Subject: Pneumatic hand rehabilitation set

Hello,

We supply stroke clinics and patients who practise at home. We need a pneumatic rehabilitation glove for the right hand, with a table controller and an air massage mitt. Many patients cannot close their hand, and others cannot open it, so the glove must do both. We expect to sell 20,000 sets a year.

The hand is an adult's: up to 215 mm round the palm, about 170 mm round the wrist, 60 mm round the fingertips and 68 mm round the thumb tip. Summed over its joints, each long finger should bend through 200°, the little finger 180° and the thumb 150°. A full closing stroke should take no more than 3 s. The closed hand should hold a ball of 65 mm and 50 g. The therapist must be able to rest any digit while the others work.

Pressing stop, or losing power, must release the hand. Air pressure must never exceed 80 kPa in the glove or 25 kPa in the mitt, whatever is selected.

The glove with its air parts should weigh under 250 g, and the whole set under 900 g without its adapter. The controller, with its ports but no hoses, must fit a shelf space of 220 x 165 x 65 mm. Sessions last half an hour, several times a day, in rooms up to 30 °C. The control face is wiped with disinfectant between patients.

We already stock a 12 V, 3 A adapter with a 5.5 x 2.1 mm barrel plug; please draw no more than 20 W from it. Our sensing glove for the healthy hand, which the set should mirror, has a three-pin M12 x 1 plug.

Our maker has metalworking, plastics, rubber, textile and electronics shops, and the usual suppliers of pneumatic parts, fasteners, motors and printed goods.

Regards

# The design

**1. What the hand asks for**

The drive must push and pull, follow joints whose centres we cannot see, and stay light. I take 100 mm from knuckle to fingertip. The ball weighs 0.05 x 9.8 = 0.49 N, so the grip is gentle. The harder demands are the 200° of bend, the 3 s stroke and the release on stop.

**2. Curling a finger without a hinge over it**

- *Cylinders and tendons.* About 12 N at 70 kPa needs a 15 mm bore. Five of these side by side, with walls, are some 85 mm of rigid metal across the hand, and a tendon only pulls one way.
- *A smooth rubber tube on a strip.* With its axis 12 mm from the strip, 200° lengthens it by 3.49 x 12 = 42 mm. A 0.6 mm wall of firm silicone (8.5 MPa) carries 12 N / 29 mm² = 0.41 MPa and stretches only 5%.
- *Bellows on a strip.* The folds open instead of stretching. Pressure curls the digit, and vacuum straightens it.

I choose the bellows: 18 mm over the crests, 12.5 mm at the roots, 2.5 mm pitch and 0.6 mm wall. The mean diameter of 14.65 mm gives 169 mm². At 70 kPa that is 11.8 N, and over the 12 mm lever 0.14 N m. At -50 kPa it opens with 0.10 N m. A much larger bellows does not fit, because the 19 mm strips of index and middle finger already pass 1.9 mm apart at their roots.

The long fingers have 32 folds in seven groups, the little finger 28 in six, and the thumb 24 in five. Three lengths serve five digits.

**3. Holding the bellows to its strip**

Separate rings would mean 37 small glued supports per glove, each in the load path. I mould strip, rings and end caps as one TPU spine. At 80 kPa the thrust is 13.5 N. Between rings the 19 x 2 mm strip carries it at 13.5 / 38 = 0.36 MPa. Beside the 12 mm wide hollows under the rings, the 14 mm² of strip that is left would see 0.96 MPa on its own.

Ring bores of 13.2 mm grip necks of 13.5 mm. A bead at each end of the bellows snaps 0.95 mm deep behind a square shoulder in the cap. A PP nipple or tip plug then squeezes the cuff by 0.35 mm a side. No glue holds air or thrust.

**4. Getting a weak hand into the glove**

Full fingers of cloth are hard to pull over a clenched hand. I leave the palm side of the digits open. One 2 mm neoprene panel runs along the backs of all five digits, with its stretch across the fingers. Only the tips sit in pockets, 58 mm long over the seam allowance. Unstretched, these are 63 mm round for the fingers and 71 mm for the thumb. A slot under each pocket lets the finger crease. The cuff is about 168 mm round inside, with 38 mm of overlap to open by, and two hook-tape straps close wrist and palm.

**5. Resting one digit**

A solenoid valve for each digit would add 5 x 26 = 130 g and up to 12 W. That breaks the 20 W limit and uses up the margin in mass. I put five bought stopcocks at the wrist, fed by one manifold behind them and one 7 mm hose. The ports are covered from 45°. At 60° neighbouring handles lie side by side, so 26 mm handles work at a 15.4 mm pitch.

A plain stopcock would trap the digit's air: the digit would stay curled after stop, and forcing it straight could pass 80 kPa. I therefore order the stopcocks with two flats, 0.9 mm deep, on the plug and a 1 mm vent in the barrel. From 37° a flat opens the digit's side to the room, and from 45° the line is shut. This works whichever way the handle turns, and the digit's 29 mL of free air leaves in an estimated half second. Between the two angles the line leaks a little, so a handle must be turned fully.

**6. One pump for push, pull and release**

A second pump for vacuum weighs 90 g. Two three-way valves weigh 52 g and turn one diaphragm pump round, so I use those. The pump gives 5 L/min, +100 and -60 kPa.

- *Stroke.* Bellows and tubes hold an estimated 95 mL and grow by 45. Reaching 70 kPa takes 140 x 1.7 - 95 = 143 mL of free air. As the pump's flow falls from 83 to 25 mL/s with rising pressure, that takes about 3 s.
- *Release.* A normally open bleed valve vents the line when current stops. The stop key clears a latch that feeds pump and valves, without help from the microcontroller.
- *Pressure.* A relief valve on the line opens at 75 kPa, between the working 70 and the limit of 80.
- *Power.* Pump 13 W and two energised coils at 2.4 W make 18 W; the board adds about 1 W.

**7. A mitt that shares the glove's coupling**

The mitt plugs into the same port, which can deliver 80 kPa. Its chamber is about 164 mm wide and swells to a radius near 52 mm. The cloth then pulls at 4.2 N/mm at 80 kPa, but at 1.3 N/mm at 25 kPa. A relief valve that opens at 20 kPa therefore stays in the mitt's own hose, where no key can bypass it. The cuff is 125 mm wide with 5 mm welded rims, so it is 230 mm round inside.

**8. A cool box with a wipeable face**

The ABS case is 190 x 135 x 52 mm on 5 mm feet. One unbroken polyester film covers keys, lamps and displays. Air enters through 21 floor slots (about 900 mm²), some under the motor. It leaves through 50 slots high in the end walls (about 950 mm²). Walls and draught pass an estimated 0.55 W/K, so the full 19 W warms the inside by 35 K. The rubber sleeve covers only 12 of the motor's 38 mm, and a cut-out on the motor opens at 85 °C.

**Making, at 20,000 sets a year**

- Spines: TPU, injection moulded on a core through the bores.
- Bellows: silicone, compression moulded on a ribbed core. Blunt crests let them strip off with 49% stretch.
- Nipples, plugs and manifolds (PP), shells and pump saddle (ABS): injection moulded, with draft.
- Flat cloth, spacer and foam pad: steel-rule dies. Pockets and mitt skins: stretched over pads and trimmed.
- Overlay: embossed and trimmed. Valve plate: stamped. Pump sleeve: cut from EPDM tube.
- Bought: pump, valves, stopcocks, coupling, sockets, silicone tube, screws, feet and electronic parts.

**Assembly and service**

1. Sew panels, cuff, straps and pockets.
2. Fold each bellows flat, draw it wet through its rings, and fit plug and nipple. Push the caps over the beads, push on the finger's air tube and leak-test the actuator.
3. Glue the actuators to the cloth; push on stopcocks, branch tubes and manifold.
4. Fit ports, pump and valves in the bottom shell, then the line manifold and tubes.
5. Screw the board under the top shell; stick on spacer and film.
6. Connect leads and sensor tube, then close four screws from below. Slack lets the lid lift 70 mm. The four lead plugs have 2, 3, 4 and 6 ways, so no two are alike.
7. Join glove and controller with the main hose and its plug. Weld the mitt and fit its hose.

**Check against the brief**

The softer silicone called for below is not yet in the model, which still has the firmer one.

- Hand size: met on girth (palm 230 mm in the mitt for 215, fingertips 63 mm for 60, thumb 71 mm for 68, wrist 168 mm for 170, with 38 mm of overlap to let out). Finger length and the glove's palm, which a strap adjusts, are to be tried on patients.
- Bend of 200°, 180° and 150°: missed for stiff hands, to be tested for others. The walls take more of the torque as the digit curls. I estimate 0.055 N m left at 160° and only 0.02 at 200°, so a stiff hand will not reach a full fist. Before the set is sold, the bellows need a softer silicone, which must still stay round under vacuum: at two thirds of the stiffness the walls take about 0.08 N m instead of 0.12, and leave 0.06 at 200°. Grade and wall are to be worked out together and tried at -60 kPa. I ask the buyer whether a hand too stiff for that may stop short.
- Opening the hand: not shown for clenched hands. Vacuum gives 0.10 N m, or 1 N at the fingertip. I ask the buyer how hard the patients clench; if that is too little, the bellows must sit higher over the strip.
- Stroke in 3 s: to be tested. I estimate about 3 s from a vented line, with no margin; if it runs over, the pump must give more flow within the 20 W. From full vacuum it takes about 3.6 s, which misses the target unless the bleed opens first. The controller's program must therefore vent the line at the end of each opening stroke; the time this takes is to be measured.
- Ball: to be tested. With 0.055 N m left, a fingertip presses with 0.55 N. One finger against the thumb, at a friction of 0.5, holds 0.55 N against 0.49.
- Resting a digit: met. Each of the five has its own stopcock, shut from 45° and turned to 60°.
- Release: met. The bleed valve vents the digits on the line, and a digit that is shut off is already open to the room through its stopcock.
- Pressure: to be tested. Valves that only began to open at 80 and 25 kPa would pass both limits at full flow, so these open at 75 and 20 kPa, each set within 3. To pass the pump's 5 L/min, a 3 mm seat lifts an estimated 0.04 mm in the glove's valve and 0.07 mm in the mitt's. A spring pressed 3 mm then gains 1.4 and 2.3%, or 1 and 0.5 kPa. That makes 75 + 3 + 1 = 79 kPa and 20 + 3 + 0.5 = 23.5 kPa; the rise at full flow is to be measured. A shut-off digit that is forced straight lets its air out through its stopcock's vent.
- Mass: glove about 210 g and set about 780 g, both estimates; to be weighed.
- Controller: 190 x 146 x 57.5 mm over its ports, within 220 x 165 x 65, met.
- Power: not shown. About 19 W in steady running is too near 20 for an estimate, and the pump's starting surge comes on top; both are to be measured. The controller's program must start the pump gradually.
- Room at 30 °C: to be tested. Continuous full load gives 65 °C inside, which leaves the motor only 20 K before its cut-out opens. Normal strokes average an estimated 12 W, with the motor near 75 °C. If it trips within a session, the case needs larger vents. The pump's fuse holds 1.45 A at 60 °C, and a little less at 65, against 1.1 A drawn.
- Wiping: the film has no openings; film and ABS are to be tested with the disinfectant.
- Adapter and sensing glove: connections met in size, with a 5.5 x 2.1 mm jack and a three-pin M12 x 1 socket; I ask the buyer for the plug's pin pattern, which the socket must match; mirroring is to be tested.
- Daily sessions: fatigue life of the bellows is to be tested.

design.py (build123d, millimetres) builds the pieces and their assembly, and ends with product, the parts list, where each made piece names the folder of its shop programs. Its other words: bodies: what moves as one, the first standing still; joins: how the copies of a body hold; joints: a tree, each at 0 in the pose drawn; cables: drawn only; order: each copy with the way it comes from, and how far; show: about six seconds of the product at work; stands: false if it is held, hung or bolted down; mounted: what a wall, door or bench holds; slings: cloth or cord fast to two bodies; limbs: a latch, tab or flap that bends as part of its piece; yearly: how many are made in a year; spec: the ratings, loads, sizes and flows of such a product; drives: what moves each axis; tools: tool points with their payload. Part 1 of 2:

FILE: design.py
"""Pneumatic hand rehabilitation set: a right glove with five bellows actuators, its controller and a massage mitt."""
import math
from functools import cache

from build123d import *


# ---------------------------------------------------------------- sizes: glove
GLOVE = Pos(140, 0, 110)
DIGITS = {  # root x, root y, heading, outward roll, short gaps, summed flexion
    "thumb": (-47.5, 26.5, 32, -45, 2, 150),
    "index": (-20, 44, 6, 0, 4, 200),
    "middle": (-1, 63, -3, 0, 4, 200),
    "ring": (19.5, 52, -10.5, 0, 4, 200),
    "little": (42, 44.5, -20, 8, 3, 180),
}

LIFT = 13  # bellows axis over the cloth
CREST_D, ROOT_D, NECK_D = 18, 12.5, 13.5
FOLD_PITCH, FOLD_CLEAR = 2.5, 0.2
CREST_R, ROOT_R = 0.85, 0.25  # blunt crests of even wall, which flex and strip off their core
BELLOWS_WALL, NECK_WALL = 0.6, 1.1
RIM_D, RIM_L = 15.1, 2  # the bead at each end of a bellows, and its groove in the cap
SPIGOT_D, SPIGOT_L, SPIGOT_WALL, FLANGE_T, FLANGE_PLAY = 11.7, 4.5, 1.4, 1.5, 0.1  # a spigot squeezes the cuff by 0.35 a side
RING_L, RING_W, RING_H, RING_R, RING_EDGE = 8, 17, 21.5, 7.5, 1.2
RING_BORE = NECK_D - 0.3  # grips the bellows' neck
NECK_L = RING_L / 2
STRIP_W, STRIP_T, STRIP_OVER = 19, 2, 0.5
TIP_L, TIP_EDGE, ROOT_L, CAP_W, CAP_H = 15, 3, 18, 18, 22
CAP_WALL, CAP_HOLE, CORE_W, CORE_H = 2, 10.2, 12, 4.5
DRAFT, LEAD_IN = 1, 0.5

CLOTH = 2  # faced neoprene, its stretch across the fingers
BAND_W, TIP_W, TIP_FLARE = 25, 28, 8
POCKET_T, POCKET_L, POCKET_LAP, POCKET_R, SLOT_D, SLOT_Y = 1.5, 58, 6, 2, 8, 12  # the lap is the seam allowance, turned out against the back panel
FINGER_ROOM, THUMB_ROOM = 19, 23  # clear height under the cloth: the pockets are 63 and 71 round, unstretched
SIDE_BACK = 3  # the side panels start this far behind the actuators
CREASE, CREASE_R = {"thumb": 17, "little": 15}, 4  # from an outer digit's middle to where the cloth falls away from the back of the hand
SIDE_FLAT = {"thumb": 26.5, "little": 16.5}  # the side panels are so wide before they curl round the hand's edge
SEAM = {"thumb": 49, "little": 52}  # where the zigzag seam meets the outer digits
SEAM_CROWN = (-12, 94)
THUMB_WEB = [(-46, 100), (-58.5, 97.5)]
WEB_ENDS = {"index": (68, 105), "middle": (86, 93), "ring": (102, 82)}  # where the webs end, on a finger's left and right edge
OUTER_WEBS = {"thumb": (78, 87, 95), "little": (88, 89, 91)}  # where a web enters the crease, leaves it, and meets the digit's edge
WEB_DIP = 3.5
THREAD_W, THREAD_H, ZIGZAG_PITCH, ZIGZAG_W, HEM_PITCH, HEM_W = 0.4, 0.2, 3.5, 5, 3, 4

CUFF = Location((10.5, -9, 0), (0, 0, 14))
CUFF_W, CUFF_L, CUFF_H, CUFF_LAPS, LAP_PLAY = 76, 41, 28, (40, 46), 0.3
CUFF_FLAT = CUFF_W - CUFF_H
STRAP_W, STRAP_Y, STRAP_ENDS, STRAP_SEAM_X, STRAP_SEAM_W = 25, 13, (32, 14), -16.5, 3.2
PALM_STRAP_W, PALM_STRAP_L, PALM_V = 20, 50, 22
TAPE_T, TAPE_W, TAPE_L, TAPE_HEM = 1, 18, 24, 2
PALM_DEPTH = {"thumb": CUFF_H - TAPE_T, "little": CUFF_H}

# ---------------------------------------------------------------- sizes: air parts
TUBE_D, HOSE_D, TUBE_BORE, THIN_D, THIN_BORE = 6, 7, 4, 4, 2.5
SWELL, SLEEVE_L, HOSE_LEAD = 0.8, 7, 14  # a tube stands thicker over its barb, and leaves it straight
BARB_L, BARB_D, BARB_NECK, BARB_TIP, BARB_BORE = 7, 4.8, 4.2, 3.9, 2.4  # for tube of 4 mm bore
THIN = 0.65  # a barb for the thin tube, as a share of that
BARREL_D, BARREL_TOP, BARREL_BOTTOM, COLLAR_H, COCK_PORT = 9.6, 7, -6, 1.5, 5.5
COCK_BORE, COCK_PLAY, BEAD_D, BEAD_L = 6.4, 0.04, 7.4, 2
COCK_SHUT = 60  # the ports are covered from 45 degrees on, and neighbouring handles lie side by side up to 70
COCK_FLAT, COCK_VENT_D, COCK_VENT_Z = 0.9, 1, 3.8  # from 37 degrees on, a flat on the plug joins the digit's port to the vent above it
HUB_D, HUB_H, DIMPLE_D, WING_L, WING_W, WING_H, WING_Z, WAIST_PLAY = 11.4, 7.5, 6, 26, 4, 3.6, 8.2, 0.35
COCK_X, COCK_Y, COCK_PITCH, COCK_YAW = -5, 10.5, 15.4, (11, 9, 2, -2)
THUMB_COCK = Location((-40.5, 1, -2), (0, 0, 21)) * Rot(0, -70, 0)
MANIFOLD = Pos(20.5, -30, LIFT)
MANIFOLD_D, MANIFOLD_L, BRANCH_PITCH, BRANCH_PORT, MANIFOLD_BAND = 7, 42, 10, 5, 0.3
MANIFOLD_BORE, BRANCH_BORE, END_BARB = 2.9, 2.3, 1.08
BRANCHES = [(k - 1.5) * BRANCH_PITCH for k in range(4)]
HOSE_WAY = [(217, -52, 123), (232, -110, 100), (170, -175, 8), (30, -175, 4), (-108, -135, 16)]

# ---------------------------------------------------------------- sizes: controller
RUBBER_FOOT_D, RUBBER_FOOT_H, FEET = 12, 5, (160, 90)
CASE = Pos(-84.5, 38.5, RUBBER_FOOT_H)
CASE_L, CASE_W, CASE_R, CASE_EDGE = 190, 135, 6, 3.5
CASE_H, PARTING, WALL = 52, 34, 2.4
TONGUE_T, TONGUE_H, TONGUE_PLAY, RIB_T, BLEND = 1.1, 2, 0.15, 1.6, 0.6
GROOVES, GROOVE_W, GROOVE_DEEP = (56.5, 49, -37.5, -46, -54.5), 1, 0.3
POSTS = [(x, y) for x in (-83, 83) for y in (-55.5, 55.5)]
POST_D, POST_BORE, BOSS_D, BOSS_CORE, PILOT, PILOT_DEEP, SCREW_HOLE = 10.5, 6.4, 6.5, 3.2, 2.3, 10, 3.2
VENTS, VENT_COUNT, VENT_PITCH, VENT_L, VENT_W = [(-59, -46), (4, -38), (72, 20)], 7, 4, 22, 2  # inlets in the floor, the first under the motor
OUTLET_COUNT, OUTLET_L, OUTLET_Z = 25, 10, 42.5  # outlets high in both end walls
AIR_Z = 20  # height of the ports, pump and valves
COUPLING_X, SIGNAL_X, JACK_X = -24, 24, -43
PORT_HOLE, JACK_HOLE = 12.4, 8.4

PANEL_AT, PANEL_L, PANEL_W, PANEL_R, RECESS, PANEL_PLAY = (-2, 7), 154, 67, 1, 0.5, 0.3
OVERLAY_T, EMBOSS, EMBOSS_SLOPE, KEY_D = 0.3, 0.5, 40, 15  # a key stands 0.2 clear of its switch
SPACER_T = RECESS - OVERLAY_T  # the film lies flush with the case
MODE_KEYS = [(x, y) for y in (23, -4) for x in (-63, -43, -23)]  # mirror, active, massage; start, stop, frequency
TIME_KEYS, POWER_KEY, TIME_PAD_L = [(22.5, 21), (22.5, -4)], (42, 10), 44
KEYS = [*MODE_KEYS, *TIME_KEYS, POWER_KEY]
LAMPS, LAMP_D = [(x, y - 5.5) for x, y in MODE_KEYS], 1.5
DISPLAYS = {2: (-1.5, 20), 1: (-1.5, -4)}  # digits: place
DIGIT_W, DIGIT_L, DIGIT_H = 7.5, 14, 7.2  # 0.36 inch display
WINDOW_L, WINDOW_R = 13, 0.75
STEM_HOLE, SWITCH_H = 7, 8

BOARD_AT, BOARD_L, BOARD_W, BOARD_T, BOARD_R = (1, 7), 146, 58, 1.6, 2
BOARD_TOP = CASE_H - SWITCH_H
BOARD_Z = BOARD_TOP - BOARD_T
BOARD_SCREWS = [(x, y) for x in (-53, -13, 40) for y in (-14, 29)]
BOARD_HOLE, BOARD_BOSS_D, BOARD_PILOT, BOARD_PILOT_DEEP = 2.5, 5, 1.75, 5.4
SOCKET_X, SOCKET_PITCH, SOCKET_H, LEAD_PLUG_H, PLUG_GRIP = 57, 2.5, 7, 9.5, 0.06  # JST XH
SOCKETS = {"supply": (30, 4), "valve": (16, 6), "pump": (-6, 2), "signal": (-15, 3)}  # y and ways: no two plugs are alike
SENSOR_AT, SENSOR_H, SENSOR_TUBE_D = (24, -2), 3.5, 5
SENSOR_WAY = [(12, -12, 7), (12, -44, 7), (-20, -44, 7), (-12, -6, 12)]  # a loop that lets the lid lift

PUMP = Pos(-61, 6, AIR_Z)
MOTOR_D, MOTOR_L, HEAD_D, HEAD_L, NOZZLE_X, MOTOR_TAG_X = 27.7, 38, 32, 26, 7, 10
PUMP_SLEEVE_D, PUMP_SLEEVE_WALL, PUMP_SLEEVE_L, SADDLE_Y, CRADLE_PITCH = 33, 3, 12, -32, 8  # a short sleeve next to the head leaves the motor bare
SADDLE_W, SADDLE_SPAN, SADDLE_EAR, SADDLE_GRIP = 12, 47, 4.5, 0.8
CUTOUT, CUTOUT_L, CUTOUT_W, CUTOUT_T, CUTOUT_LEAD = PUMP * Pos(0, -HEAD_L - MOTOR_L, 8), 13.5, 5.4, 2.4, 1.3  # on the motor's brush end
VALVE_X, VALVE_Y, VALVE_PITCH = -17, 28, 17
VALVE_L, VALVE_W, VALVE_H, VALVE_HEAD, VALVE_TAG = 26, 15, 14, 9, (10, 2.5)
VALVES = {name: Pos(VALVE_X, VALVE_Y + k * VALVE_PITCH, AIR_Z) for name, k in (("flex", 1), ("extend", 0), ("bleed", -1))}
PLATE_SPAN, PLATE_W, PLATE_T, NOTCH, VALVE_PLAY = 58, 12, 1.5, 3, 0.1
PAD_T, PAD_SQUEEZE = 2, 0.65
PLATE_Z = AIR_Z + VALVE_H / 2 + PAD_T - PAD_SQUEEZE
LINE_MANIFOLD = Location((50, 3, AIR_Z), (0, 0, 90))
RELIEF = Location((50, -38, AIR_Z), (-90, 0, 0))
SADDLE_SCREWS = [(PUMP.position.X + s * SADDLE_SPAN / 2, PUMP.position.Y + SADDLE_Y) for s in (-1, 1)]
PLATE_SCREWS = [(VALVE_X, VALVE_Y + s * PLATE_SPAN / 2) for s in (-1, 1)]
COUPLING_OUT, COUPLING_IN, COUPLING_BORE, LATCH_Z, LATCH_BITE = 9, 16, 8, 6.5, 0.6  # 1/8 inch thumb-latch coupling
NOSE_L, GRIP_L, GRIP_D, SEAL_Z = 15, 9, 10.5, -11.5

# ---------------------------------------------------------------- sizes: mitt
MITT_L, MITT_W, MITT_CUFF, MITT_BULGE, MITT_CORNER = 290, 174, 125, 12, 8  # 230 round inside the cuff, for a hand of 215
MITT_LAND, CHAMBER_Y = 5, 32  # the flat, welded rim, and the weld across the cuff at which a chamber ends
MITT_SHEET, MITT_PUFF, MITT_SLOPE, MITT_ROUND = 0.5, 5, 65, 20
MITT_H = 2 * MITT_SHEET + MITT_PUFF
INLET_AT, INLET_HEADING, INLET_D, INLET_FLANGE_D, INLET_H, INLET_HOLE = (-38, 111), 152, 10, 16, 9, 6
MITT = Pos(-104, 112, MITT_H + INLET_H)
Y_PIECE = MITT * Location((-73, 46, 0), (0, 0, -22))
Y_ARM, Y_SPREAD = 7, 30
MITT_PLUG = Location((-184.5, -19, GRIP_D / 2), (-90, 0, 0))
MITT_RELIEF, MITT_RELIEF_L = MITT_PLUG * Pos(0, 0, GRIP_L + 2 * SLEEVE_L + 4), 9
MITT_WAY = [(x, y, z + THIN_D / 2) for x, y, z in [(-184, 104, 3), (-184, 72, 0), (-40, 72, 0), (-40, 48, 0), (-184.5, 48, 0)]]  # between the feet of the controller

BOTTOM = (Align.CENTER, Align.CENTER, Align.MIN)
TOP = (Align.CENTER, Align.CENTER, Align.MAX)
FORWARD = (Align.CENTER, Align.MIN)
ALONG_X, AGAINST_X, ALONG_Y, AGAINST_Y, FLIP = Rot(0, 90, 0), Rot(0, -90, 0), Rot(-90, 0, 0), Rot(90, 0, 0), Rot(0, 180, 0)


# ---------------------------------------------------------------- places
def point(place, x=0, y=0, z=0):
    return (place * Pos(x, y, z)).position


def way(place, x=0, y=0, z=0):
    return point(place, x, y, z) - place.position


def side(digit):
    """+1 for the little finger, whose panel falls away to the right; -1 for the thumb."""
    return math.copysign(1, DIGITS[digit][3])


def frame(digit):
    """On the glove: origin under the actuator's root, y along the digit, z away from the hand."""
    x, y, heading, roll = DIGITS[digit][:4]
    inward = -side(digit) * CREASE.get(digit, 0)
    return Location((x, y, 0), (0, 0, heading)) * Pos(inward, 0, 0) * Rot(0, roll, 0) * Pos(-inward, 0, 0)


def crease(digit):
    """In the plane of the back of the hand: origin on the line about which an outer digit is rolled, y along it."""
    return frame(digit) * Pos(-side(digit) * CREASE[digit], 0, 0) * Rot(0, -DIGITS[digit][3], 0)


def setback(digit):
    """From that line to where the cloth's bend begins."""
    return CREASE_R * math.tan(math.radians(abs(DIGITS[digit][3]) / 2))


def plan_point(place, x, y):
    return tuple(point(place, x, y))[:2]


def folds(digit):
    return [5, *[4] * DIGITS[digit][4], 5, 6]


def gap(count):
    return count * FOLD_PITCH + 2 * FOLD_CLEAR


def span(count):
    return gap(count) + 2 * NECK_L


def root_length(digit):
    return RING_L if DIGITS[digit][3] else ROOT_L


def stations(digit):
    """The middles of the rings, along the digit."""
    first = root_length(digit) - NECK_L
    return [first + sum(map(span, folds(digit)[:k])) for k in range(len(folds(digit)) + 1)]


def tip_end(digit):
    return stations(digit)[-1] - NECK_L + TIP_L


def port(x, front):
    """In a long wall of the bottom shell: origin on its outside, z outward, y up, leaning with the draft."""
    y = CASE_W / 2 - (PARTING - AIR_Z) * math.tan(math.radians(DRAFT))
    return Pos(x, 0, AIR_Z) * Rot(0, 0, 0 if front else 180) * Pos(0, -y, 0) * Rot(90 + DRAFT, 0, 0)


COUPLING, SIGNAL, JACK = port(COUPLING_X, True), port(SIGNAL_X, True) * Pos(0, 0, -WALL), port(JACK_X, False)
HOSE_PLUG = COUPLING * Pos(0, 0, COUPLING_OUT)
COCKS = {"thumb": THUMB_COCK} | {digit: Location((COCK_X + k * COCK_PITCH, COCK_Y, LIFT), (0, 0, COCK_YAW[k])) for k, digit in enumerate(list(DIGITS)[1:])}
NIPPLES = {digit: frame(digit) * Pos(0, CAP_WALL, LIFT) * AGAINST_Y for digit in DIGITS}
TIP_PLUGS = {digit: frame(digit) * Pos(0, tip_end(digit) - CAP_WALL, LIFT) * ALONG_Y for digit in DIGITS}
INLETS = [MITT * Location((*INLET_AT, s * MITT_H), (0, 0, INLET_HEADING)) * Rot(0, 90 - 90 * s, 0) for s in (1, -1)]
HEADERS = {name: Pos(SOCKET_X, y, BOARD_Z) * FLIP for name, (y, _) in SOCKETS.items()}
SENSOR = Pos(*SENSOR_AT, BOARD_Z) * FLIP

# Barbs of a piece: origin at the root, z toward the tip
COCK_BARBS = [Pos(0, COCK_PORT, 0) * ALONG_Y, Pos(0, -COCK_PORT, 0) * AGAINST_Y]
END_BARBS = [Pos(-MANIFOLD_L / 2, 0, 0) * AGAINST_X, Pos(MANIFOLD_L / 2, 0, 0) * ALONG_X]
BRANCH_BARBS = [Pos(x, BRANCH_PORT, 0) * ALONG_Y for x in BRANCHES]
PUMP_BARBS = [Pos(s * NOZZLE_X, 0, 0) * ALONG_Y for s in (-1, 1)]
VALVE_BARBS = [Pos(-VALVE_L / 2, 0, 0) * AGAINST_X, Pos(VALVE_L / 2 + VALVE_HEAD, 0, 0) * ALONG_X]
VALVE_VENT = Pos((VALVE_L + VALVE_HEAD) / 2, 0, -VALVE_H / 2) * FLIP
COUPLING_BARB, PLUG_BARB, SENSOR_BARB = Pos(0, 0, -COUPLING_IN) * FLIP, Pos(0, 0, GRIP_L), Pos(0, 0, SENSOR_H)
INLET_BARB = Pos(0, INLET_FLANGE_D / 2 - 1, INLET_H / 2 + 0.5) * ALONG_Y
RELIEF_BARBS = [FLIP, Pos(0, 0, MITT_RELIEF_L)]
Y_BARBS = [Rot(angle, 0, 0) * Pos(0, Y_ARM, 0) * ALONG_Y for angle in (Y_SPREAD, -Y_SPREAD, 180)]


# ---------------------------------------------------------------- shared features
def turned(profile, axis=Axis.Z):
    """A body of revolution from (radius, height) points."""
    with BuildPart(mode=Mode.PRIVATE) as body:
        with BuildSketch(Plane.XZ if axis == Axis.Z else Plane.XY):
            with BuildLine():
                Polyline(*profile, close=True)
            make_face()
        revolve(axis=axis)
    return body.part


@cache
def barb(size=1.0):
    profile = [(0, 0), (BARB_NECK / 2, 0), (BARB_NECK / 2, BARB_L / 2), (BARB_D / 2, BARB_L / 2), (BARB_TIP / 2, BARB_L), (0, BARB_L)]
    return turned([(r * size, z) for r, z in profile])


def passage(d, deep):
    """The bore of a barb, from its tip to so far behind its root."""
    return turned([(0, -deep), (d / 2, -deep), (d / 2, BARB_L), (0, BARB_L)])


# ---------------------------------------------------------------- actuators
def fold_turn(middle, y, size, flank):
    """One side of a fold's turn. The hollow side is stretched as the fold opens, and is round; the other has a land between two bevels."""
    if abs(size) < BELLOWS_WALL:
        return [(middle + size / math.sin(flank), y, abs(size))]
    bevel = (math.pi / 2 - flank) / 4
    return [(middle + size * math.cos(k * bevel) / math.cos(bevel), y + abs(size) * math.sin(k * bevel) / math.cos(bevel), 0) for k in (-3, -1, 1, 3)]


def fold_corners(count, start, neck, inset):
    """A group of folds between two necks of that radius, inset under the skin, as corners (radius, station, rounding)."""
    crest, root, half = CREST_D / 2 - CREST_R, ROOT_D / 2 + ROOT_R, FOLD_PITCH / 2
    flank = math.atan2(half, crest - root) - math.asin((CREST_R + ROOT_R) / math.hypot(half, crest - root))
    apex = crest + (CREST_R - inset) / math.sin(flank)
    crests, foot = [start + FOLD_CLEAR + (k + 0.5) * FOLD_PITCH for k in range(count)], (apex - neck) * math.tan(flank)
    blend = 0 if inset else ROOT_R
    corners = [(neck, crests[0] - foot, blend), *fold_turn(crest, crests[0], CREST_R - inset, flank)]
    for y in crests[1:]:
        corners += fold_turn(root, y - half, -ROOT_R - inset, flank) + fold_turn(crest, y, CREST_R - inset, flank)
    return corners + [(neck, crests[-1] + foot, blend)]


def rounded_turning(corners):
    """A body of revolution about Y from (radius, station, rounding) corners."""
    with BuildPart(mode=Mode.PRIVATE) as body:
        with BuildSketch():
            with BuildLine():
                FilletPolyline(*[corner[:2] for corner in corners], radius=[corner[2] for corner in corners[1:-1]])
                Polyline(*dict.fromkeys([corners[-1][:2], (0, corners[-1][1]), (0, corners[0][1]), corners[0][:2]]))
            make_face()
        revolve(axis=Axis.Y)
    return body.part


def cuff_ends(digit):
    """A bellows ends on the flanges of its nipple and its tip plug."""
    return CAP_WALL + FLANGE_T, tip_end(digit) - CAP_WALL - FLANGE_T


def bellows_form(digit, neck, inset=0, run_on=0):
    """Folds and necks, so far under the skin, running on past both cuffs."""
    back, front = cuff_ends(digit)
    groups = [fold_corners(count, y + NECK_L, neck, inset) for count, y in zip(folds(digit), stations(digit))]
    return rounded_turning([(neck, back - run_on, 0), *sum(groups, []), (neck, front + run_on, 0)])


def bellows_skin(digit):
    with BuildPart(mode=Mode.PRIVATE) as skin:
        add(bellows_form(digit, NECK_D / 2))
        for end, inward in zip(cuff_ends(digit), (RIM_L, -RIM_L)):  # beads
            add(turned([(0, end), (RIM_D / 2, end), (RIM_D / 2, end + inward), (0, end + inward)], Axis.Y))
    return skin.part


def bellows_core(digit, run_on):
    return bellows_form(digit, NECK_D / 2 - NECK_WALL, BELLOWS_WALL, run_on)


def bellows(digit):
    """One moulding from cap to cap; its bore stretches by 49% as it comes off the core."""
    with BuildPart() as part:
        add(bellows_skin(digit))
        add(bellows_core(digit, 1), mode=Mode.SUBTRACT)
    return part.part


def make_thumb_bellows():
    return bellows("thumb")


def make_long_bellows():
    return bellows("middle")


def make_little_bellows():
    return bellows("little")


def arch(back, front, width=RING_W, height=RING_H, front_edge=RING_EDGE):
    """A ring or cap from y = back to front, standing on the strip."""
    with BuildPart(mode=Mode.PRIVATE) as body:
        with BuildSketch(Plane.XY.offset(STRIP_T)):
            with Locations((0, back)):
                Rectangle(width, front - back, align=FORWARD)
        extrude(amount=height - STRIP_T)
        fillet(body.faces().sort_by(Axis.Z)[-1].edges().filter_by(Axis.Y), RING_R)
        for end, radius in ((-1, front_edge), (0, RING_EDGE)):
            fillet([e for e in body.faces().sort_by(Axis.Y)[end].edges() if e.center().Z > STRIP_T + 1], radius)
    return body.part


def foot_core(back, front):  # the hollow under a bore
    with BuildPart(mode=Mode.PRIVATE) as core:
        with BuildSketch():
            with Locations((0, (back + front) / 2)):
                RectangleRounded(CORE_W, front - back - 2 * CAP_WALL, 1.5)
        extrude(amount=CORE_H, taper=DRAFT)
    return core.part


def supports(digit):
    """The back and front of the root cap, of each ring and of the tip cap."""
    first, *rings, last = stations(digit)
    return [(0, first + NECK_L), *[(y - NECK_L, y + NECK_L) for y in rings], (last - NECK_L, tip_end(digit))]


def spine_bore(digit):
    """Through all supports, with a lead-in at each mouth; at each cap's floor a square groove takes flange and bead."""
    bore, mouth, rim, (back, front) = RING_BORE / 2, RING_BORE / 2 + LEAD_IN, RIM_D / 2, cuff_ends(digit)
    floor = front + FLANGE_T
    profile = [(0, -1), (CAP_HOLE / 2, -1), (CAP_HOLE / 2, CAP_WALL), (rim - LEAD_IN, CAP_WALL), (rim, CAP_WALL + LEAD_IN), (rim, back + RIM_L), (bore, back + RIM_L)]
    for (_, near), (far, _) in zip(supports(digit), supports(digit)[1:]):
        profile += [(bore, near - 2 * LEAD_IN), (mouth, near), (mouth, far), (bore, far + 2 * LEAD_IN)]
    profile += [(bore, front - RIM_L), (rim, front - RIM_L), (rim, floor - LEAD_IN), (rim - LEAD_IN, floor), (0, floor)]
    return turned(profile, Axis.Y).translate((0, 0, LIFT))


def spine(digit):
    """Strip, rings and caps in one moulding; the unbroken strip takes the bellows' thrust."""
    root, *rings, tip = supports(digit)
    with BuildPart() as part:
        with BuildSketch() as strip:
            with Locations((0, -STRIP_OVER)):
                Rectangle(STRIP_W, tip_end(digit) + 2 * STRIP_OVER, align=FORWARD)
            fillet(strip.vertices().group_by(Axis.Y)[-1], TIP_EDGE + STRIP_OVER)
        extrude(amount=STRIP_T)
        add([arch(*root, CAP_W, CAP_H), *[arch(*ring) for ring in rings], arch(*tip, CAP_W, CAP_H, TIP_EDGE)])
        add([spine_bore(digit), *[foot_core(*ends) for ends in supports(digit)]], mode=Mode.SUBTRACT)
    return part.part


def make_thumb_spine():
    return spine("thumb")


def make_long_spine():
    return spine("middle")


def make_little_spine():
    return spine("little")


def bung():
    """A flange for the cap's groove, and a spigot that seals in the cuff and keeps its bead from folding inward."""
    spigot, flange, end = SPIGOT_D / 2, (RIM_D - FLANGE_PLAY) / 2, -FLANGE_T - SPIGOT_L
    return turned([(0, end), (spigot - LEAD_IN, end), (spigot - 0.05, end + 2 * LEAD_IN), (spigot, -FLANGE_T), (flange, -FLANGE_T), (flange, -LEAD_IN), (flange - LEAD_IN, -0.1), (BARB_NECK / 2, 0), (0, 0)])


def bung_core():
    mouth, end = SPIGOT_D / 2 - SPIGOT_WALL, -FLANGE_T - SPIGOT_L
    return turned([(0, end), (mouth, end), (mouth - 0.1, -FLANGE_T - LEAD_IN), (mouth - 0.1 - LEAD_IN, -FLANGE_T), (0, -FLANGE_T)])


def nipple_bore():
    return tapered_bore(BARB_BORE, FLANGE_T).mirror(Plane.XY).translate((0, 0, BARB_L - FLANGE_T))


def make_tip_plug():
    with BuildPart() as plug:
        add(bung())
        add(bung_core(), mode=Mode.SUBTRACT)
    return plug.part


def make_nipple():
    with BuildPart() as nipple:
        add([bung(), barb()])
        add([bung_core(), nipple_bore()], mode=Mode.SUBTRACT)
    return nipple.part


# ---------------------------------------------------------------- cloth
def flat_cloth(outline, thickness=CLOTH):
    with BuildPart() as cloth:
        extrude(outline, amount=thickness, dir=(0, 0, -1))
    return cloth.part


def seam_points(inward=0):
    left, right = [plan_point(crease(digit), -side(digit) * inward * setback(digit), SEAM[digit]) for digit in CREASE]
    return left, SEAM_CROWN, right


def make_hand_panel():
    left, _, right = seam_points()
    rear = [plan_point(crease("thumb"), 0, -SIDE_BACK), *[plan_point(CUFF, hand * CUFF_W / 2, CUFF_L) for hand in (-1, 1)], plan_point(crease("little"), 0, -SIDE_BACK)]
    with BuildSketch() as outline:
        with BuildLine():
            Polyline(left, *rear, right)
            ThreePointArc(*seam_points())
        make_face()
    return flat_cloth(outline.sketch)


def pocket_start(digit):
    return stations(digit)[-1] + TIP_W / 2 - POCKET_L


def back_outline():
    """The back of the hand between the two creases, with the three long fingers and the webs."""
    left, _, right = seam_points(1)
    thumb, here = [plan_point(crease(digit), -side(digit) * setback(digit), OUTER_WEBS[digit][0]) for digit in CREASE]
    with BuildSketch(mode=Mode.PRIVATE) as outline:
        with BuildLine():
            ThreePointArc(*seam_points(1))
            Line(right, here)
            for digit in reversed(WEB_ENDS):
                nose = stations(digit)[-1]
                near, far = [[plan_point(frame(digit), hand * x, y) for x, y in ((BAND_W / 2, web), (TIP_W / 2, pocket_start(digit)), (TIP_W / 2, nose))]
                             for hand, web in zip((1, -1), WEB_ENDS[digit][::-1])]
                SagittaArc(here, near[0], WEB_DIP)
                Polyline(*near)
                ThreePointArc(near[-1], plan_point(frame(digit), 0, nose + TIP_W / 2), far[-1])
                Polyline(*far)
                here = far[0]
            web = ThreePointArc(here, *THUMB_WEB)
            TangentArc(web @ 1, thumb, tangent=web % 1)
            Line(thumb, left)
        make_face()
    return outline.sketch


def outer_outline(digit):
    """The cloth of the thumb or the little finger beyond its crease, in the digit's frame."""
    hand, nose, inner, (_, web, edge) = side(digit), stations(digit)[-1], setback(digit) - CREASE[digit], OUTER_WEBS[digit]
    corners = [(-TIP_W / 2, nose), (-TIP_W / 2, edge), (inner, web), (inner, SEAM[digit]), (BAND_W / 2, SEAM[digit]),
               (BAND_W / 2, pocket_start(digit) - TIP_FLARE), (TIP_W / 2, pocket_start(digit)), (TIP_W / 2, nose)]
    with BuildSketch(mode=Mode.PRIVATE) as outline:
        with BuildLine():
            sides = Polyline(*[(hand * x, y) for x, y in corners])
            ThreePointArc(sides @ 1, (0, nose + TIP_W / 2), sides @ 0)
        make_face()
    return outline.sketch


def crease_bend(digit):
    """The bend between the two, ending in the slanted edge of the web."""
    enters, leaves, _ = OUTER_WEBS[digit]
    centre = crease(digit) * Pos(-side(digit) * setback(digit), SEAM[digit], -CREASE_R)
    with BuildPart(mode=Mode.PRIVATE) as bend:
        for share in (0, 0.5, 1):
            with BuildSketch(Plane(centre * Rot(0, share * DIGITS[digit][3], 0) * Pos(0, 0, CREASE_R) * Plane.YZ.location)):
                Rectangle(enters + share * (leaves - enters) - SEAM[digit], CLOTH, align=(Align.MIN, Align.MAX))
        loft()
    return bend.part


def make_back_panel():
    """One cut from the zigzag seam to all five fingertips."""
    with BuildPart() as panel:
        add(flat_cloth(back_outline()))
        for digit in CREASE:
            add([crease_bend(digit), frame(digit) * flat_cloth(outer_outline(digit))])
    return panel.part


def tip_outline(inset=0, length=POCKET_L - TIP_W / 2):
    """The cloth over a pocket, its round end centred on the origin."""
    with BuildSketch(mode=Mode.PRIVATE) as outline:
        Circle(TIP_W / 2 - inset)
        Rectangle(TIP_W - 2 * inset, length, align=(Align.CENTER, Align.MAX))
    return outline.sketch


def thimble(room, skin, length):
    """A finger's room under z = 0, with so much skin round it; its nose is centred on the origin."""
    bore = TIP_W / 2 - POCKET_LAP
    radius, rise = bore + skin, room - bore
    with BuildPart(mode=Mode.PRIVATE) as rod:
        with BuildSketch(Plane.XY.offset(-rise)):
            with BuildLine():
                Polyline((0, radius), (0, -length), (radius, -length), (radius, 0))
                RadiusArc((radius, 0), (0, radius), -radius)
            make_face()
        revolve(axis=Axis((0, 0, -rise), (0, 1, 0)), revolution_arc=180)
        extrude(rod.faces().group_by(Axis.Z)[-1], amount=rise, dir=(0, 0, 1))
    return rod.part


def pocket_slot(room):
    return 0, SLOT_Y + TIP_W / 2 - POCKET_L, -room


def pocket_fold(body, skin):
    """The edges along which a pocket's wall, so far outside the finger's room, meets its allowance."""
    edges, wall = body.edges().filter_by_position(Axis.Z, -skin, -skin), TIP_W / 2 - POCKET_LAP + skin
    return [edge for edge in edges if abs(math.hypot((edge @ 0.5).X, max((edge @ 0.5).Y, 0)) - wall) < 0.01]


def pocket(room):
    """One piece with its rim; the slot lets the finger's crease bend."""
    with BuildPart() as part:
        add(thimble(room, POCKET_T, POCKET_L - TIP_W / 2))
        extrude(tip_outline(), amount=POCKET_T, dir=(0, 0, -1))  # seam allowance
        add(thimble(room, 0, POCKET_L), mode=Mode.SUBTRACT)
        for skin in (POCKET_T, 0):
            fillet(pocket_fold(part, skin), POCKET_R - skin)
        with Locations(pocket_slot(room)):
            Cylinder(SLOT_D / 2, TIP_W, rotation=(0, 90, 0), mode=Mode.SUBTRACT)
    return part.part


def make_pocket():
    return pocket(FINGER_ROOM)


def make_thumb_pocket():
    return pocket(THUMB_ROOM)


def turn_down(x, top, radius, angle, hand, start, width, thickness=CLOTH):
    """Cloth whose top lies at z = top curls down from x, toward +x or -x, by its outer radius."""
    with BuildPart(mode=Mode.PRIVATE) as curl:
        with BuildSketch(Plane.YZ.offset(x)):
            with Locations((start, top)):
                Rectangle(width, thickness, align=(Align.MIN, Align.MAX))
        revolve(axis=Axis((x, 0, top - radius), (0, hand, 0)), revolution_arc=angle)
    return curl.part


def side_radius(digit):
    roll = math.radians(abs(DIGITS[digit][3]))
    return (PALM_DEPTH[digit] - SIDE_FLAT[digit] * math.sin(roll)) / (1 + math.cos(roll))


def curl_start(digit):
    return side(digit) * (SIDE_FLAT[digit] - CREASE[digit])


def palm_frame(digit):
    """In the digit's frame: the outside of the palm flap, where it leaves the curl round the hand's edge."""
    hand, radius = side(digit), side_radius(digit)
    return Pos(curl_start(digit), 0, -radius) * Rot(0, hand * (180 - abs(DIGITS[digit][3])), 0) * Pos(0, 0, radius)


def palm_flap(digit):
    """Corners of the flap that runs over the ball of the hand to the cuff, in palm_frame."""
    hand, back = side(digit), (frame(digit) * palm_frame(digit)).inverse() * CUFF
    corners = [(hand * CUFF_FLAT / 2, CUFF_L), (hand * 0.5, CUFF_L), (hand * 4, CUFF_L + PALM_V)]
    return [(0, -SIDE_BACK), *[plan_point(back, x, y) for x, y in corners], (0, SEAM[digit])]


def side_panel(digit):
    hand, length = side(digit), SIDE_BACK + SEAM[digit]
    with BuildPart() as panel:
        with BuildSketch():
            with Locations((hand * (SIDE_FLAT[digit] / 2 - CREASE[digit]), -SIDE_BACK)):
                Rectangle(SIDE_FLAT[digit], length, align=FORWARD)
        extrude(amount=-CLOTH)
        add(turn_down(curl_start(digit), 0, side_radius(digit), 180 - abs(DIGITS[digit][3]), hand, -SIDE_BACK, length))
        with BuildSketch(Plane(palm_frame(digit))):
            with BuildLine():
                Polyline(*palm_flap(digit), close=True)
            make_face()
        extrude(amount=CLOTH, dir=way(palm_frame(digit), z=-1))
    return panel.part


def make_thumb_panel():
    return side_panel("thumb")


def make_little_panel():
    return side_panel("little")


def wrap(top, width, depths, ends, tongue=False):
    """A strip across the back of the wrist, turned under on the thumb's side and on the other."""
    with BuildPart() as strip:
        with BuildSketch(Plane.XY.offset(top)):
            Rectangle(CUFF_FLAT, width, align=FORWARD)
        extrude(amount=-CLOTH)
        for hand, depth, end in zip((-1, 1), depths, ends):
            add(turn_down(hand * CUFF_FLAT / 2, top, depth / 2, 180, hand, 0, width))
            with BuildSketch(Plane.XY.offset(top - depth)) as flap:
                with Locations((hand * (CUFF_FLAT - end) / 2, 0)):
                    Rectangle(end, width, align=FORWARD)
                if tongue and hand < 0:
                    fillet(flap.vertices().group_by(Axis.X)[-1], width / 2 - 1)
            extrude(amount=CLOTH)
    return strip.part


CUFF_DEPTHS = (CUFF_H - CLOTH - LAP_PLAY, CUFF_H)
STRAP_DEPTHS = (CUFF_H + 2 * CLOTH + TAPE_T, CUFF_H + 2 * CLOTH)


def make_cuff():
    return wrap(0, CUFF_L, CUFF_DEPTHS, CUFF_LAPS)


def make_wrist_strap():
    return wrap(CLOTH, STRAP_W, STRAP_DEPTHS, STRAP_ENDS, tongue=True)


def make_palm_strap():
    with BuildSketch() as outline:
        Rectangle(PALM_STRAP_L, PALM_STRAP_W)
        fillet(outline.vertices().group_by(Axis.X)[0], PALM_STRAP_W / 2 - 1)
    return flat_cloth(outline.sketch)


def make_hook_tape():
    with BuildSketch() as outline:
        RectangleRounded(TAPE_L, TAPE_W, 3)
    return flat_cloth(outline.sketch, TAPE_T)


def stitches(line, pitch, width):
    """Zigzag thread along a line, lying on the cloth."""
    count = 2 * round(line.length / pitch)
    rows = [(line @ (k / count), (line % (k / count)).cross(Vector(0, 0, 1)), (-1) ** k * width / 2) for k in range(count + 1)]
    thick = THREAD_W * math.hypot(1, 2 * width / pitch) / 2
    with BuildPart() as thread:
        with BuildSketch():
            with BuildLine():
                Polyline(*[p + n * (z + thick) for p, n, z in rows], *[p + n * (z - thick) for p, n, z in rows[::-1]], close=True)
            make_face()
        extrude(amount=THREAD_H, dir=(0, 0, 1))
    return thread.part


def make_zigzag_seam():
    return stitches(Edge.make_three_point_arc(*seam_points()).trim(0.02, 0.97), ZIGZAG_PITCH, ZIGZAG_W - 2 * THREAD_W)


def make_side_seam():
    """The zigzag seam runs on across the thumb and the little finger."""
    return stitches(Edge.make_line((0, 0), (0, min(SIDE_FLAT.values()))), ZIGZAG_PITCH, ZIGZAG_W - 2 * THREAD_W)


def make_pocket_seam():
    """The overlock of a pocket, 42 stitches: the needle passes through back panel and allowance 4 mm in, and the loops close over both edges."""
    x, start, deep = (TIP_W - HEM_W + THREAD_W) / 2, LEAD_IN + TIP_W / 2 - POCKET_L, CLOTH + POCKET_T
    with BuildLine() as line:
        Line((-x, start), (-x, 0))
        ThreePointArc((-x, 0), (0, x), (x, 0))
        Line((x, 0), (x, start))
    with BuildPart() as thread:
        add(stitches(line.wire(), HEM_PITCH, HEM_W - THREAD_W))
        with BuildSketch():
            add(thread.faces().sort_by(Axis.Z)[0])
            add(tip_outline(length=POCKET_L) - tip_outline(HEM_W - THREAD_W / 2, POCKET_L), mode=Mode.SUBTRACT)
        with Locations((0, 0, -deep - THREAD_H)):
            add(thread.part)
        extrude(amount=deep, dir=(0, 0, -1))
    return thread.part


def make_strap_seam():
    return stitches(Edge.make_line((0, LEAD_IN), (0, STRAP_W - LEAD_IN)), HEM_PITCH, STRAP_SEAM_W - 2 * THREAD_W)


def make_tape_seam():
    """The box of stitches that holds a hook tape, on the outside of its strap."""
    length, width = TAPE_L - 2 * TAPE_HEM, TAPE_W - 2 * TAPE_HEM
    with BuildPart() as thread:
        with BuildSketch():
            RectangleRounded(length + THREAD_W, width + THREAD_W, TAPE_HEM + THREAD_W)
            RectangleRounded(length - THREAD_W, width - THREAD_W, TAPE_HEM, mode=Mode.SUBTRACT)
        extrude(amount=-THREAD_H)
    return thread.part


# ---------------------------------------------------------------- stopcocks, manifold, tubes
def make_stopcock_body():
    with BuildPart() as body:
        shoulder = BARREL_TOP - COLLAR_H
        add(turned([(0, BARREL_BOTTOM), (BARREL_D / 2 - 0.5, BARREL_BOTTOM), (BARREL_D / 2, BARREL_BOTTOM + 0.5), (BARREL_D / 2, shoulder - 0.8), (HUB_D / 2, shoulder), (HUB_D / 2, BARREL_TOP), (0, BARREL_TOP)]))
        Cylinder(TUBE_D / 2, 2 * COCK_PORT, rotation=(90, 0, 0))
        with Locations(*COCK_BARBS):
            add(barb())
        with Locations(*COCK_BARBS):
            add(passage(BARB_BORE, COCK_PORT), mode=Mode.SUBTRACT)
        Hole(COCK_BORE / 2)
        with Locations(Pos(0, 0, COCK_VENT_Z) * ALONG_Y):  # vent, on the digit's side
            Cylinder(COCK_VENT_D / 2, BARREL_D, align=BOTTOM, mode=Mode.SUBTRACT)
    return body.part


def make_stopcock_plug():
    stem, top, under, waist = (COCK_BORE - COCK_PLAY) / 2, BARREL_TOP + HUB_H, BARREL_BOTTOM - COCK_PLAY, WING_W / 2 - 0.1
    low, high = WING_Z - WAIST_PLAY, WING_Z + WING_H + WAIST_PLAY
    with BuildPart() as plug:
        with BuildSketch(Plane.XY.offset(WING_Z)):  # the handle lies along the passage
            SlotOverall(WING_L, WING_W, rotation=90)
        extrude(amount=WING_H)
        fillet(plug.edges().group_by(Axis.Z)[-1], 0.6)
        add(turned([(0, BARREL_BOTTOM - BEAD_L), (stem, BARREL_BOTTOM - BEAD_L), (BEAD_D / 2, under - 0.5), (BEAD_D / 2, under), (stem, under), (stem, BARREL_TOP + COCK_PLAY),
                    (BARREL_D / 2, BARREL_TOP + COCK_PLAY), (BARREL_D / 2, low - 0.1), (waist, low), (waist, high), (HUB_D / 2, high + 0.15),
                    (HUB_D / 2, top - 0.8), (HUB_D / 2 - 1, top - 0.1), (DIMPLE_D / 2, top), (DIMPLE_D / 2 - 0.4, top - 1.2), (0, top - 1.6)]))
        with BuildSketch(Plane.XY.offset(low - 0.3)):  # web between flange and hub
            SlotOverall(BARREL_D - 0.4, WING_W - 0.1, rotation=90)
        extrude(amount=high - low + 0.6)
        Cylinder(BARB_BORE / 2, HUB_D, rotation=(90, 0, 0), mode=Mode.SUBTRACT)
        with Locations(*[(s * stem, 0, -BARB_BORE / 2) for s in (-1, 1)]):  # flats, which let a shut-off digit breathe
            Box(2 * COCK_FLAT, COCK_BORE, COCK_VENT_Z + (COCK_VENT_D + BARB_BORE) / 2, align=BOTTOM, mode=Mode.SUBTRACT)
    return plug.part


def tapered_bore(d, deep):
    """A drafted passage, d across at a barb's tip."""
    taper = (BARB_L + deep) * math.tan(math.radians(DRAFT / 2 + 0.05))
    return turned([(0, -deep), (d / 2 - taper, -deep), (d / 2, BARB_L), (0, BARB_L)])


GLOVE_BRANCHES, LINE_BRANCHES = (1, 1, 1, 1), (1, THIN, 1, 1)  # sizes of the side barbs; the sensor's tube takes the thin one


def branch_bore(size):
    return BRANCH_BORE - (1 - size) * BARB_TIP


def manifold(sizes):
    with BuildPart() as body:
        Cylinder(MANIFOLD_D / 2, MANIFOLD_L, rotation=(0, 90, 0))
        Cylinder(MANIFOLD_D / 2 + MANIFOLD_BAND, 4 * MANIFOLD_BAND, rotation=(0, 90, 0))
        for place, size in zip(BRANCH_BARBS, sizes):
            with Locations(place):
                Cylinder(BARB_NECK / 2, BRANCH_PORT, align=TOP)
                add(barb(size))
                add(tapered_bore(branch_bore(size), BRANCH_PORT), mode=Mode.SUBTRACT)
        with Locations(*END_BARBS):
            add(barb(END_BARB))
            add(tapered_bore(MANIFOLD_BORE, MANIFOLD_L / 2), mode=Mode.SUBTRACT)
    return body.part


def make_manifold():
    return manifold(GLOVE_BRANCHES)


def make_line_manifold():
    return manifold(LINE_BRANCHES)


def hose_line(start, end, via, leads):
    """Straights and arcs from barb to barb, round the corners in via; without corners, two arcs that meet."""
    a, b, out, into = point(start, z=SLEEVE_L), point(end, z=SLEEVE_L), way(start, z=1), way(end, z=1)
    first, second = leads
    for _ in range(0 if via else 40):
        first = second = first / 2 + (b + into * first - a - out * first).length / 4
    corners = [a, a + out * first, *map(Vector, via), b + into * second, b]
    legs = [q - p for p, q in zip(corners, corners[1:])]
    room = [leg.length / (2 if 0 < k < len(legs) - 1 else 1) for k, leg in enumerate(legs)]
    with BuildLine(mode=Mode.PRIVATE) as line:
        here = start.position
        for k, corner in enumerate(corners[1:-1]):
            before, after, reach = legs[k].normalized(), legs[k + 1].normalized(), min(room[k:k + 2])
            if before.get_angle(after) > 0.1:
                if (corner - before * reach - here).length > 0.01:
                    here = Line(here, corner - before * reach) @ 1
                here = TangentArc(here, corner + after * reach, tangent=before) @ 1
        Line(here, end.position)
    return line.wire()


def tube(start, end, d=TUBE_D, bore=TUBE_BORE, via=(), leads=(HOSE_LEAD, HOSE_LEAD)):
    """A cut length as it lies from barb to barb."""
    core, swollen = (d + bore) / 4, (d + SWELL) / 2
    with BuildPart() as hose:
        with BuildSketch(Plane(start)):
            Circle(d / 2)
            Circle(bore / 2, mode=Mode.SUBTRACT)
        sweep(path=hose_line(start, end, via, leads))
        with Locations(start, end):
            add(turned([(core, 0.3), (swollen, 0.6), (swollen, BARB_L - 2.5), (d / 2 - 0.1, SLEEVE_L - 0.2), (core, SLEEVE_L - 0.2)]))
    return hose.part


def make_finger_tube(digit):
    return tube(NIPPLES[digit], COCKS[digit] * COCK_BARBS[0])


def make_branch_tube(digit):
    return tube(MANIFOLD * BRANCH_BARBS[list(DIGITS).index(digit) - 1], COCKS[digit] * COCK_BARBS[1])


def make_thumb_branch():
    return tube(THUMB_COCK * COCK_BARBS[1], MANIFOLD * END_BARBS[0], HOSE_D)


def make_main_hose():
    return tube(GLOVE * MANIFOLD * END_BARBS[1], CASE * HOSE_PLUG * PLUG_BARB, HOSE_D, via=HOSE_WAY)


# ---------------------------------------------------------------- controller: case
def plan(inset):
    return RectangleRounded(CASE_L - 2 * inset, CASE_W - 2 * inset, CASE_R - inset)


def tub(up, inset):
    """A shell's body from the parting line, so far inside its skin."""
    with BuildPart(mode=Mode.PRIVATE) as body:
        with BuildSketch(Plane((0, 0, PARTING), x_dir=(1, 0, 0), z_dir=(0, 0, up))):
            plan(inset)
        extrude(amount=(CASE_H - PARTING if up > 0 else PARTING) - inset, taper=DRAFT)
        fillet(body.faces().sort_by(Axis.Z)[-1 if up > 0 else 0].edges(), CASE_EDGE - inset)
    return body.part


def peg(d, z0, z1):
    """A round boss or core, d across at z1 and drafted toward z0."""
    return turned([(0, z0), (d / 2 + abs(z1 - z0) * math.tan(math.radians(DRAFT / 2)), z0), (d / 2, z1), (0, z1)])


def boss(d, z0, z1):
    """A peg that stands on z0, blended into the wall."""
    with BuildPart(mode=Mode.PRIVATE) as body:
        add(peg(d, z0, z1))
        rise = math.copysign(BLEND, z1 - z0)
        root = d / 2 + abs(z1 - z0 - rise) * math.tan(math.radians(DRAFT / 2))
        add(turned([(0, z0), (root + BLEND, z0), (root, z0 + rise), (0, z0 + rise)]))
    return body.part


def rib(length, width, top):
    with BuildPart(mode=Mode.PRIVATE) as body:
        with BuildSketch(Plane.XY.offset(WALL)):
            Rectangle(length, width)
        extrude(amount=top - WALL, taper=DRAFT / 2 + 0.1)
    return body.part


CLAMP_BOSSES = [(at, AIR_Z) for at in SADDLE_SCREWS] + [(at, PLATE_Z) for at in PLATE_SCREWS]
PORTS = [(COUPLING_X, -1, PORT_HOLE), (SIGNAL_X, -1, PORT_HOLE), (JACK_X, 1, JACK_HOLE)]


def underside_cores():
    """Wells for the case screws, and the cores that keep the clamp bosses thin."""
    return [Pos(*at) * peg(POST_BORE, 0, PARTING - WALL) for at in POSTS] + [Pos(*at) * peg(BOSS_CORE, 0, top - PILOT_DEEP - 2) for at, top in CLAMP_BOSSES]

def make_bottom_shell():
    with BuildPart() as shell:
        add(tub(-1, 0))
        add(tub(-1, WALL), mode=Mode.SUBTRACT)
        with BuildSketch(Plane.XY.offset(PARTING)):  # tongue
            plan(WALL - TONGUE_T)
            RectangleRounded(CASE_L - 2 * WALL, CASE_W - 2 * WALL, CASE_R - WALL, mode=Mode.SUBTRACT)
        extrude(amount=TONGUE_H)
        with Locations(*POSTS):
            add(boss(POST_D, WALL, PARTING))
        for at, top in CLAMP_BOSSES:
            with Locations(at):
                add(boss(BOSS_D, WALL, top))
            with Locations((*at, top)):
                CounterSinkHole(PILOT / 2, PILOT / 2 + LEAD_IN, PILOT_DEEP)
        with Locations((PUMP.position.X, PUMP.position.Y + SADDLE_Y)):  # cradle of the pump
            with GridLocations(0, CRADLE_PITCH, 1, 2):
                add(rib(PUMP_SLEEVE_D + 4, RIB_T, AIR_Z - 6))
        with Locations(PUMP * Pos(0, SADDLE_Y, 0) * ALONG_Y):
            Cylinder(PUMP_SLEEVE_D / 2, PUMP_SLEEVE_L, mode=Mode.SUBTRACT)
        with Locations((VALVE_X, VALVE_Y)):  # cradle of the valves
            with GridLocations(VALVE_L - 6, 0, 2, 1):
                add(rib(RIB_T, 3 * VALVE_PITCH + 3, AIR_Z - VALVE_H / 2 + NOTCH))
        with Locations(*VALVES.values()):
            Box(VALVE_L, VALVE_W + 2 * VALVE_PLAY, VALVE_H, mode=Mode.SUBTRACT)
        with Locations((VALVE_X + VALVE_HEAD / 2, VALVE_Y)):  # end stops take the push of the tubes, and keep the valves' tags off the plate
            with GridLocations(VALVE_L + VALVE_HEAD + RIB_T, 0, 2, 1):
                add(rib(RIB_T, 3 * VALVE_PITCH + 3, AIR_Z - VALVE_H / 2 + NOTCH))
        with Locations(tuple(LINE_MANIFOLD.position)[:2]):  # cradle of the manifold
            with GridLocations(0, 2 * BRANCH_PITCH, 1, 2):
                add(rib(MANIFOLD_D + 4, RIB_T, AIR_Z - 1))
        with Locations(LINE_MANIFOLD * ALONG_X):
            Cylinder(MANIFOLD_D / 2, MANIFOLD_L, mode=Mode.SUBTRACT)
        add(underside_cores(), mode=Mode.SUBTRACT)
        with Locations(*POSTS):
            Hole(SCREW_HOLE / 2)
        with BuildSketch():  # cool air comes in through these
            with Locations(*VENTS):
                with GridLocations(VENT_PITCH, 0, VENT_COUNT, 1):
                    SlotOverall(VENT_L, VENT_W, rotation=90)
        extrude(amount=WALL, mode=Mode.SUBTRACT)
        for x, hand, d in PORTS:
            with Locations((x, hand * CASE_W / 2, AIR_Z)):
                Cylinder(d / 2, 4 * WALL, rotation=(90, 0, 0), mode=Mode.SUBTRACT)
    return shell.part


def outlets(hand, reach=3 * WALL):
    """The slots of one end wall, from inside it outward; warm air leaves through them."""
    with BuildPart(mode=Mode.PRIVATE) as slots:
        with BuildSketch(Plane((hand * (CASE_L / 2 - 2 * WALL), 0, OUTLET_Z), x_dir=(0, 1, 0), z_dir=(hand, 0, 0))):
            with GridLocations(VENT_PITCH, 0, OUTLET_COUNT, 1):
                SlotOverall(OUTLET_L, VENT_W, rotation=90)
        extrude(amount=reach)
    return slots.part


def make_top_shell():
    ceiling = CASE_H - WALL
    with BuildPart() as shell:
        add(tub(1, 0))
        add(tub(1, WALL), mode=Mode.SUBTRACT)
        with BuildSketch(Plane.XY.offset(PARTING)):  # rebate for the tongue
            plan(WALL - TONGUE_T - TONGUE_PLAY)
        extrude(amount=TONGUE_H + TONGUE_PLAY, mode=Mode.SUBTRACT)
        with Locations(*POSTS):
            add(boss(BOSS_D, ceiling, PARTING))
            add(peg(PILOT - 0.2, PARTING, ceiling), mode=Mode.SUBTRACT)
        with Locations(*BOARD_SCREWS):
            add(boss(BOARD_BOSS_D, ceiling, BOARD_TOP))
        with BuildSketch(Plane.XY.offset(BOARD_TOP)):
            with Locations(*BOARD_SCREWS):
                Circle(BOARD_PILOT / 2)
        extrude(amount=BOARD_PILOT_DEEP, mode=Mode.SUBTRACT)
        with BuildSketch(Plane.XY.offset(CASE_H)):  # seat of the overlay
            with Locations(PANEL_AT):
                RectangleRounded(PANEL_L + 2 * PANEL_PLAY, PANEL_W + 2 * PANEL_PLAY, PANEL_R)
        extrude(amount=-RECESS, mode=Mode.SUBTRACT)
        with BuildSketch(Plane.XY.offset(CASE_H)):
            with Locations(*[(0, y) for y in GROOVES]):
                Rectangle(CASE_L, GROOVE_W)
        extrude(amount=-GROOVE_DEEP, mode=Mode.SUBTRACT)
        with BuildSketch(Plane.XY.offset(ceiling)):  # key stems, lamps and displays come through
            with Locations(*KEYS):
                Circle(STEM_HOLE / 2)
            with Locations(*LAMPS):
                Circle(LAMP_D / 2 + 0.25)
            for digits, at in DISPLAYS.items():
                with Locations(at):
                    RectangleRounded(digits * DIGIT_W + 0.8, DIGIT_L + 0.8, 0.5)
        extrude(amount=WALL, mode=Mode.SUBTRACT)
        add([outlets(-1), outlets(1)], mode=Mode.SUBTRACT)
    return shell.part


def key_outlines(inset):
    with BuildSketch(mode=Mode.PRIVATE) as keys:
        with Locations(*MODE_KEYS, POWER_KEY):
            Circle(KEY_D / 2 - inset)
        with Locations((TIME_KEYS[0][0], (TIME_KEYS[0][1] + TIME_KEYS[1][1]) / 2)):
            SlotOverall(TIME_PAD_L - 2 * inset, KEY_D - 2 * inset, rotation=90)
    return keys.sketch


def key_pads(z, inset):
    """The embossed keys, standing on height z."""
    with BuildPart(mode=Mode.PRIVATE) as pads:
        with BuildSketch(Plane.XY.offset(z)):
            add(key_outlines(inset))
        extrude(amount=EMBOSS, taper=EMBOSS_SLOPE)
    return pads.part


def make_overlay():
    """One unbroken clear film over keys, lamps and displays, so that the panel can be wiped."""
    with BuildPart() as overlay:
        with BuildSketch():
            with Locations(PANEL_AT):
                Rectangle(PANEL_L, PANEL_W)
        extrude(amount=OVERLAY_T)
        add(key_pads(OVERLAY_T, 0))
        add(key_pads(0, OVERLAY_T / 2), mode=Mode.SUBTRACT)
    return overlay.part


def make_overlay_spacer():
    """The adhesive sheet that seals the film to the case all round, and leaves keys and windows free."""
    with BuildPart() as spacer:
        with BuildSketch():
            with Locations(PANEL_AT):
                RectangleRounded(PANEL_L, PANEL_W, PANEL_R)
            add(key_outlines(0), mode=Mode.SUBTRACT)
            for digits, at in DISPLAYS.items():
                with Locations(at):
                    RectangleRounded(digits * DIGIT_W, WINDOW_L, WINDOW_R, mode=Mode.SUBTRACT)
        extrude(amount=SPACER_T)
    return spacer.part


# ---------------------------------------------------------------- controller: inside
def make_board():
    with BuildPart() as board:
        with BuildSketch():
            with Locations(BOARD_AT):
                RectangleRounded(BOARD_L, BOARD_W, BOARD_R)
            with Locations(*BOARD_SCREWS):
                Circle(BOARD_HOLE / 2, mode=Mode.SUBTRACT)
        extrude(amount=BOARD_T)
    return board.part


def make_pump_sleeve():
    with BuildPart() as sleeve:
        Cylinder(PUMP_SLEEVE_D / 2, PUMP_SLEEVE_L)
        Hole(PUMP_SLEEVE_D / 2 - PUMP_SLEEVE_WALL)
    return sleeve.part


def saddle_arch(radius):
    with BuildPart(mode=Mode.PRIVATE) as arch:
        with Locations((0, 0, -SADDLE_GRIP)):
            Cylinder(radius, 2 * SADDLE_W, rotation=(90, 0, 0))
    return arch.part


def make_pump_saddle():
    with BuildPart() as saddle:
        add(saddle_arch(PUMP_SLEEVE_D / 2 + WALL))
        Box(SADDLE_SPAN + 4 * SADDLE_EAR, 2 * SADDLE_W, WALL, align=BOTTOM)
        with BuildSketch():
            RectangleRounded(SADDLE_SPAN + 2 * SADDLE_EAR, SADDLE_W, 3)
        extrude(amount=PUMP_SLEEVE_D, taper=DRAFT, mode=Mode.INTERSECT)
        add(saddle_arch(PUMP_SLEEVE_D / 2), mode=Mode.SUBTRACT)
        with GridLocations(SADDLE_SPAN, 0, 2, 1):
            Hole(SCREW_HOLE / 2)
    return saddle.part


def make_valve_plate():
    with BuildPart() as plate:
        with BuildSketch():
            RectangleRounded(PLATE_W, PLATE_SPAN + PLATE_W, 3)
            with GridLocations(0, PLATE_SPAN, 1, 2):
                Circle(SCREW_HOLE / 2, mode=Mode.SUBTRACT)
        extrude(amount=PLATE_T)
    return plate.part


def make_valve_pad():
    with BuildPart() as pad:
        with BuildSketch():
            RectangleRounded(PLATE_W - 2, 2 * VALVE_PITCH + VALVE_W - 1, 1)
        extrude(amount=-PAD_T)
    return pad.part


def make_pump_head():
    with BuildPart() as head:
        add(turned([(0, -HEAD_L), (MOTOR_D / 2, -HEAD_L), (HEAD_D / 2, 3 - HEAD_L), (HEAD_D / 2, -9), (HEAD_D / 2 - 0.5, -8.5), (HEAD_D / 2, -8), (HEAD_D / 2, -1), (HEAD_D / 2 - 1, 0), (0, 0)], Axis.Y))
        with Locations(*PUMP_BARBS):  # outlet, inlet
            add(barb())
            add(passage(BARB_BORE, 4), mode=Mode.SUBTRACT)
    return head.part


def make_pump_motor():
    rear = -HEAD_L - MOTOR_L
    with BuildPart() as motor:
        add(turned([(0, rear - 2.5), (5, rear - 2.5), (5, rear), (MOTOR_D / 2 - 1, rear), (MOTOR_D / 2, rear + 1), (MOTOR_D / 2, -HEAD_L), (0, -HEAD_L)], Axis.Y))
        with Locations(*[(s * MOTOR_TAG_X, rear - 2, 0) for s in (-1, 1)]):
            Box(0.5, 4, 2.8)
    return motor.part


def make_motor_cutout():
    with BuildPart() as cutout:
        Box(CUTOUT_L, CUTOUT_T, CUTOUT_W, align=(Align.CENTER, Align.MAX, Align.CENTER))
        with Locations(*[(CUTOUT_L / 2, -CUTOUT_T / 2, s * CUTOUT_LEAD) for s in (-1, 1)]):
            Cylinder(0.4, 4, rotation=(0, 90, 0))
    return cutout.part
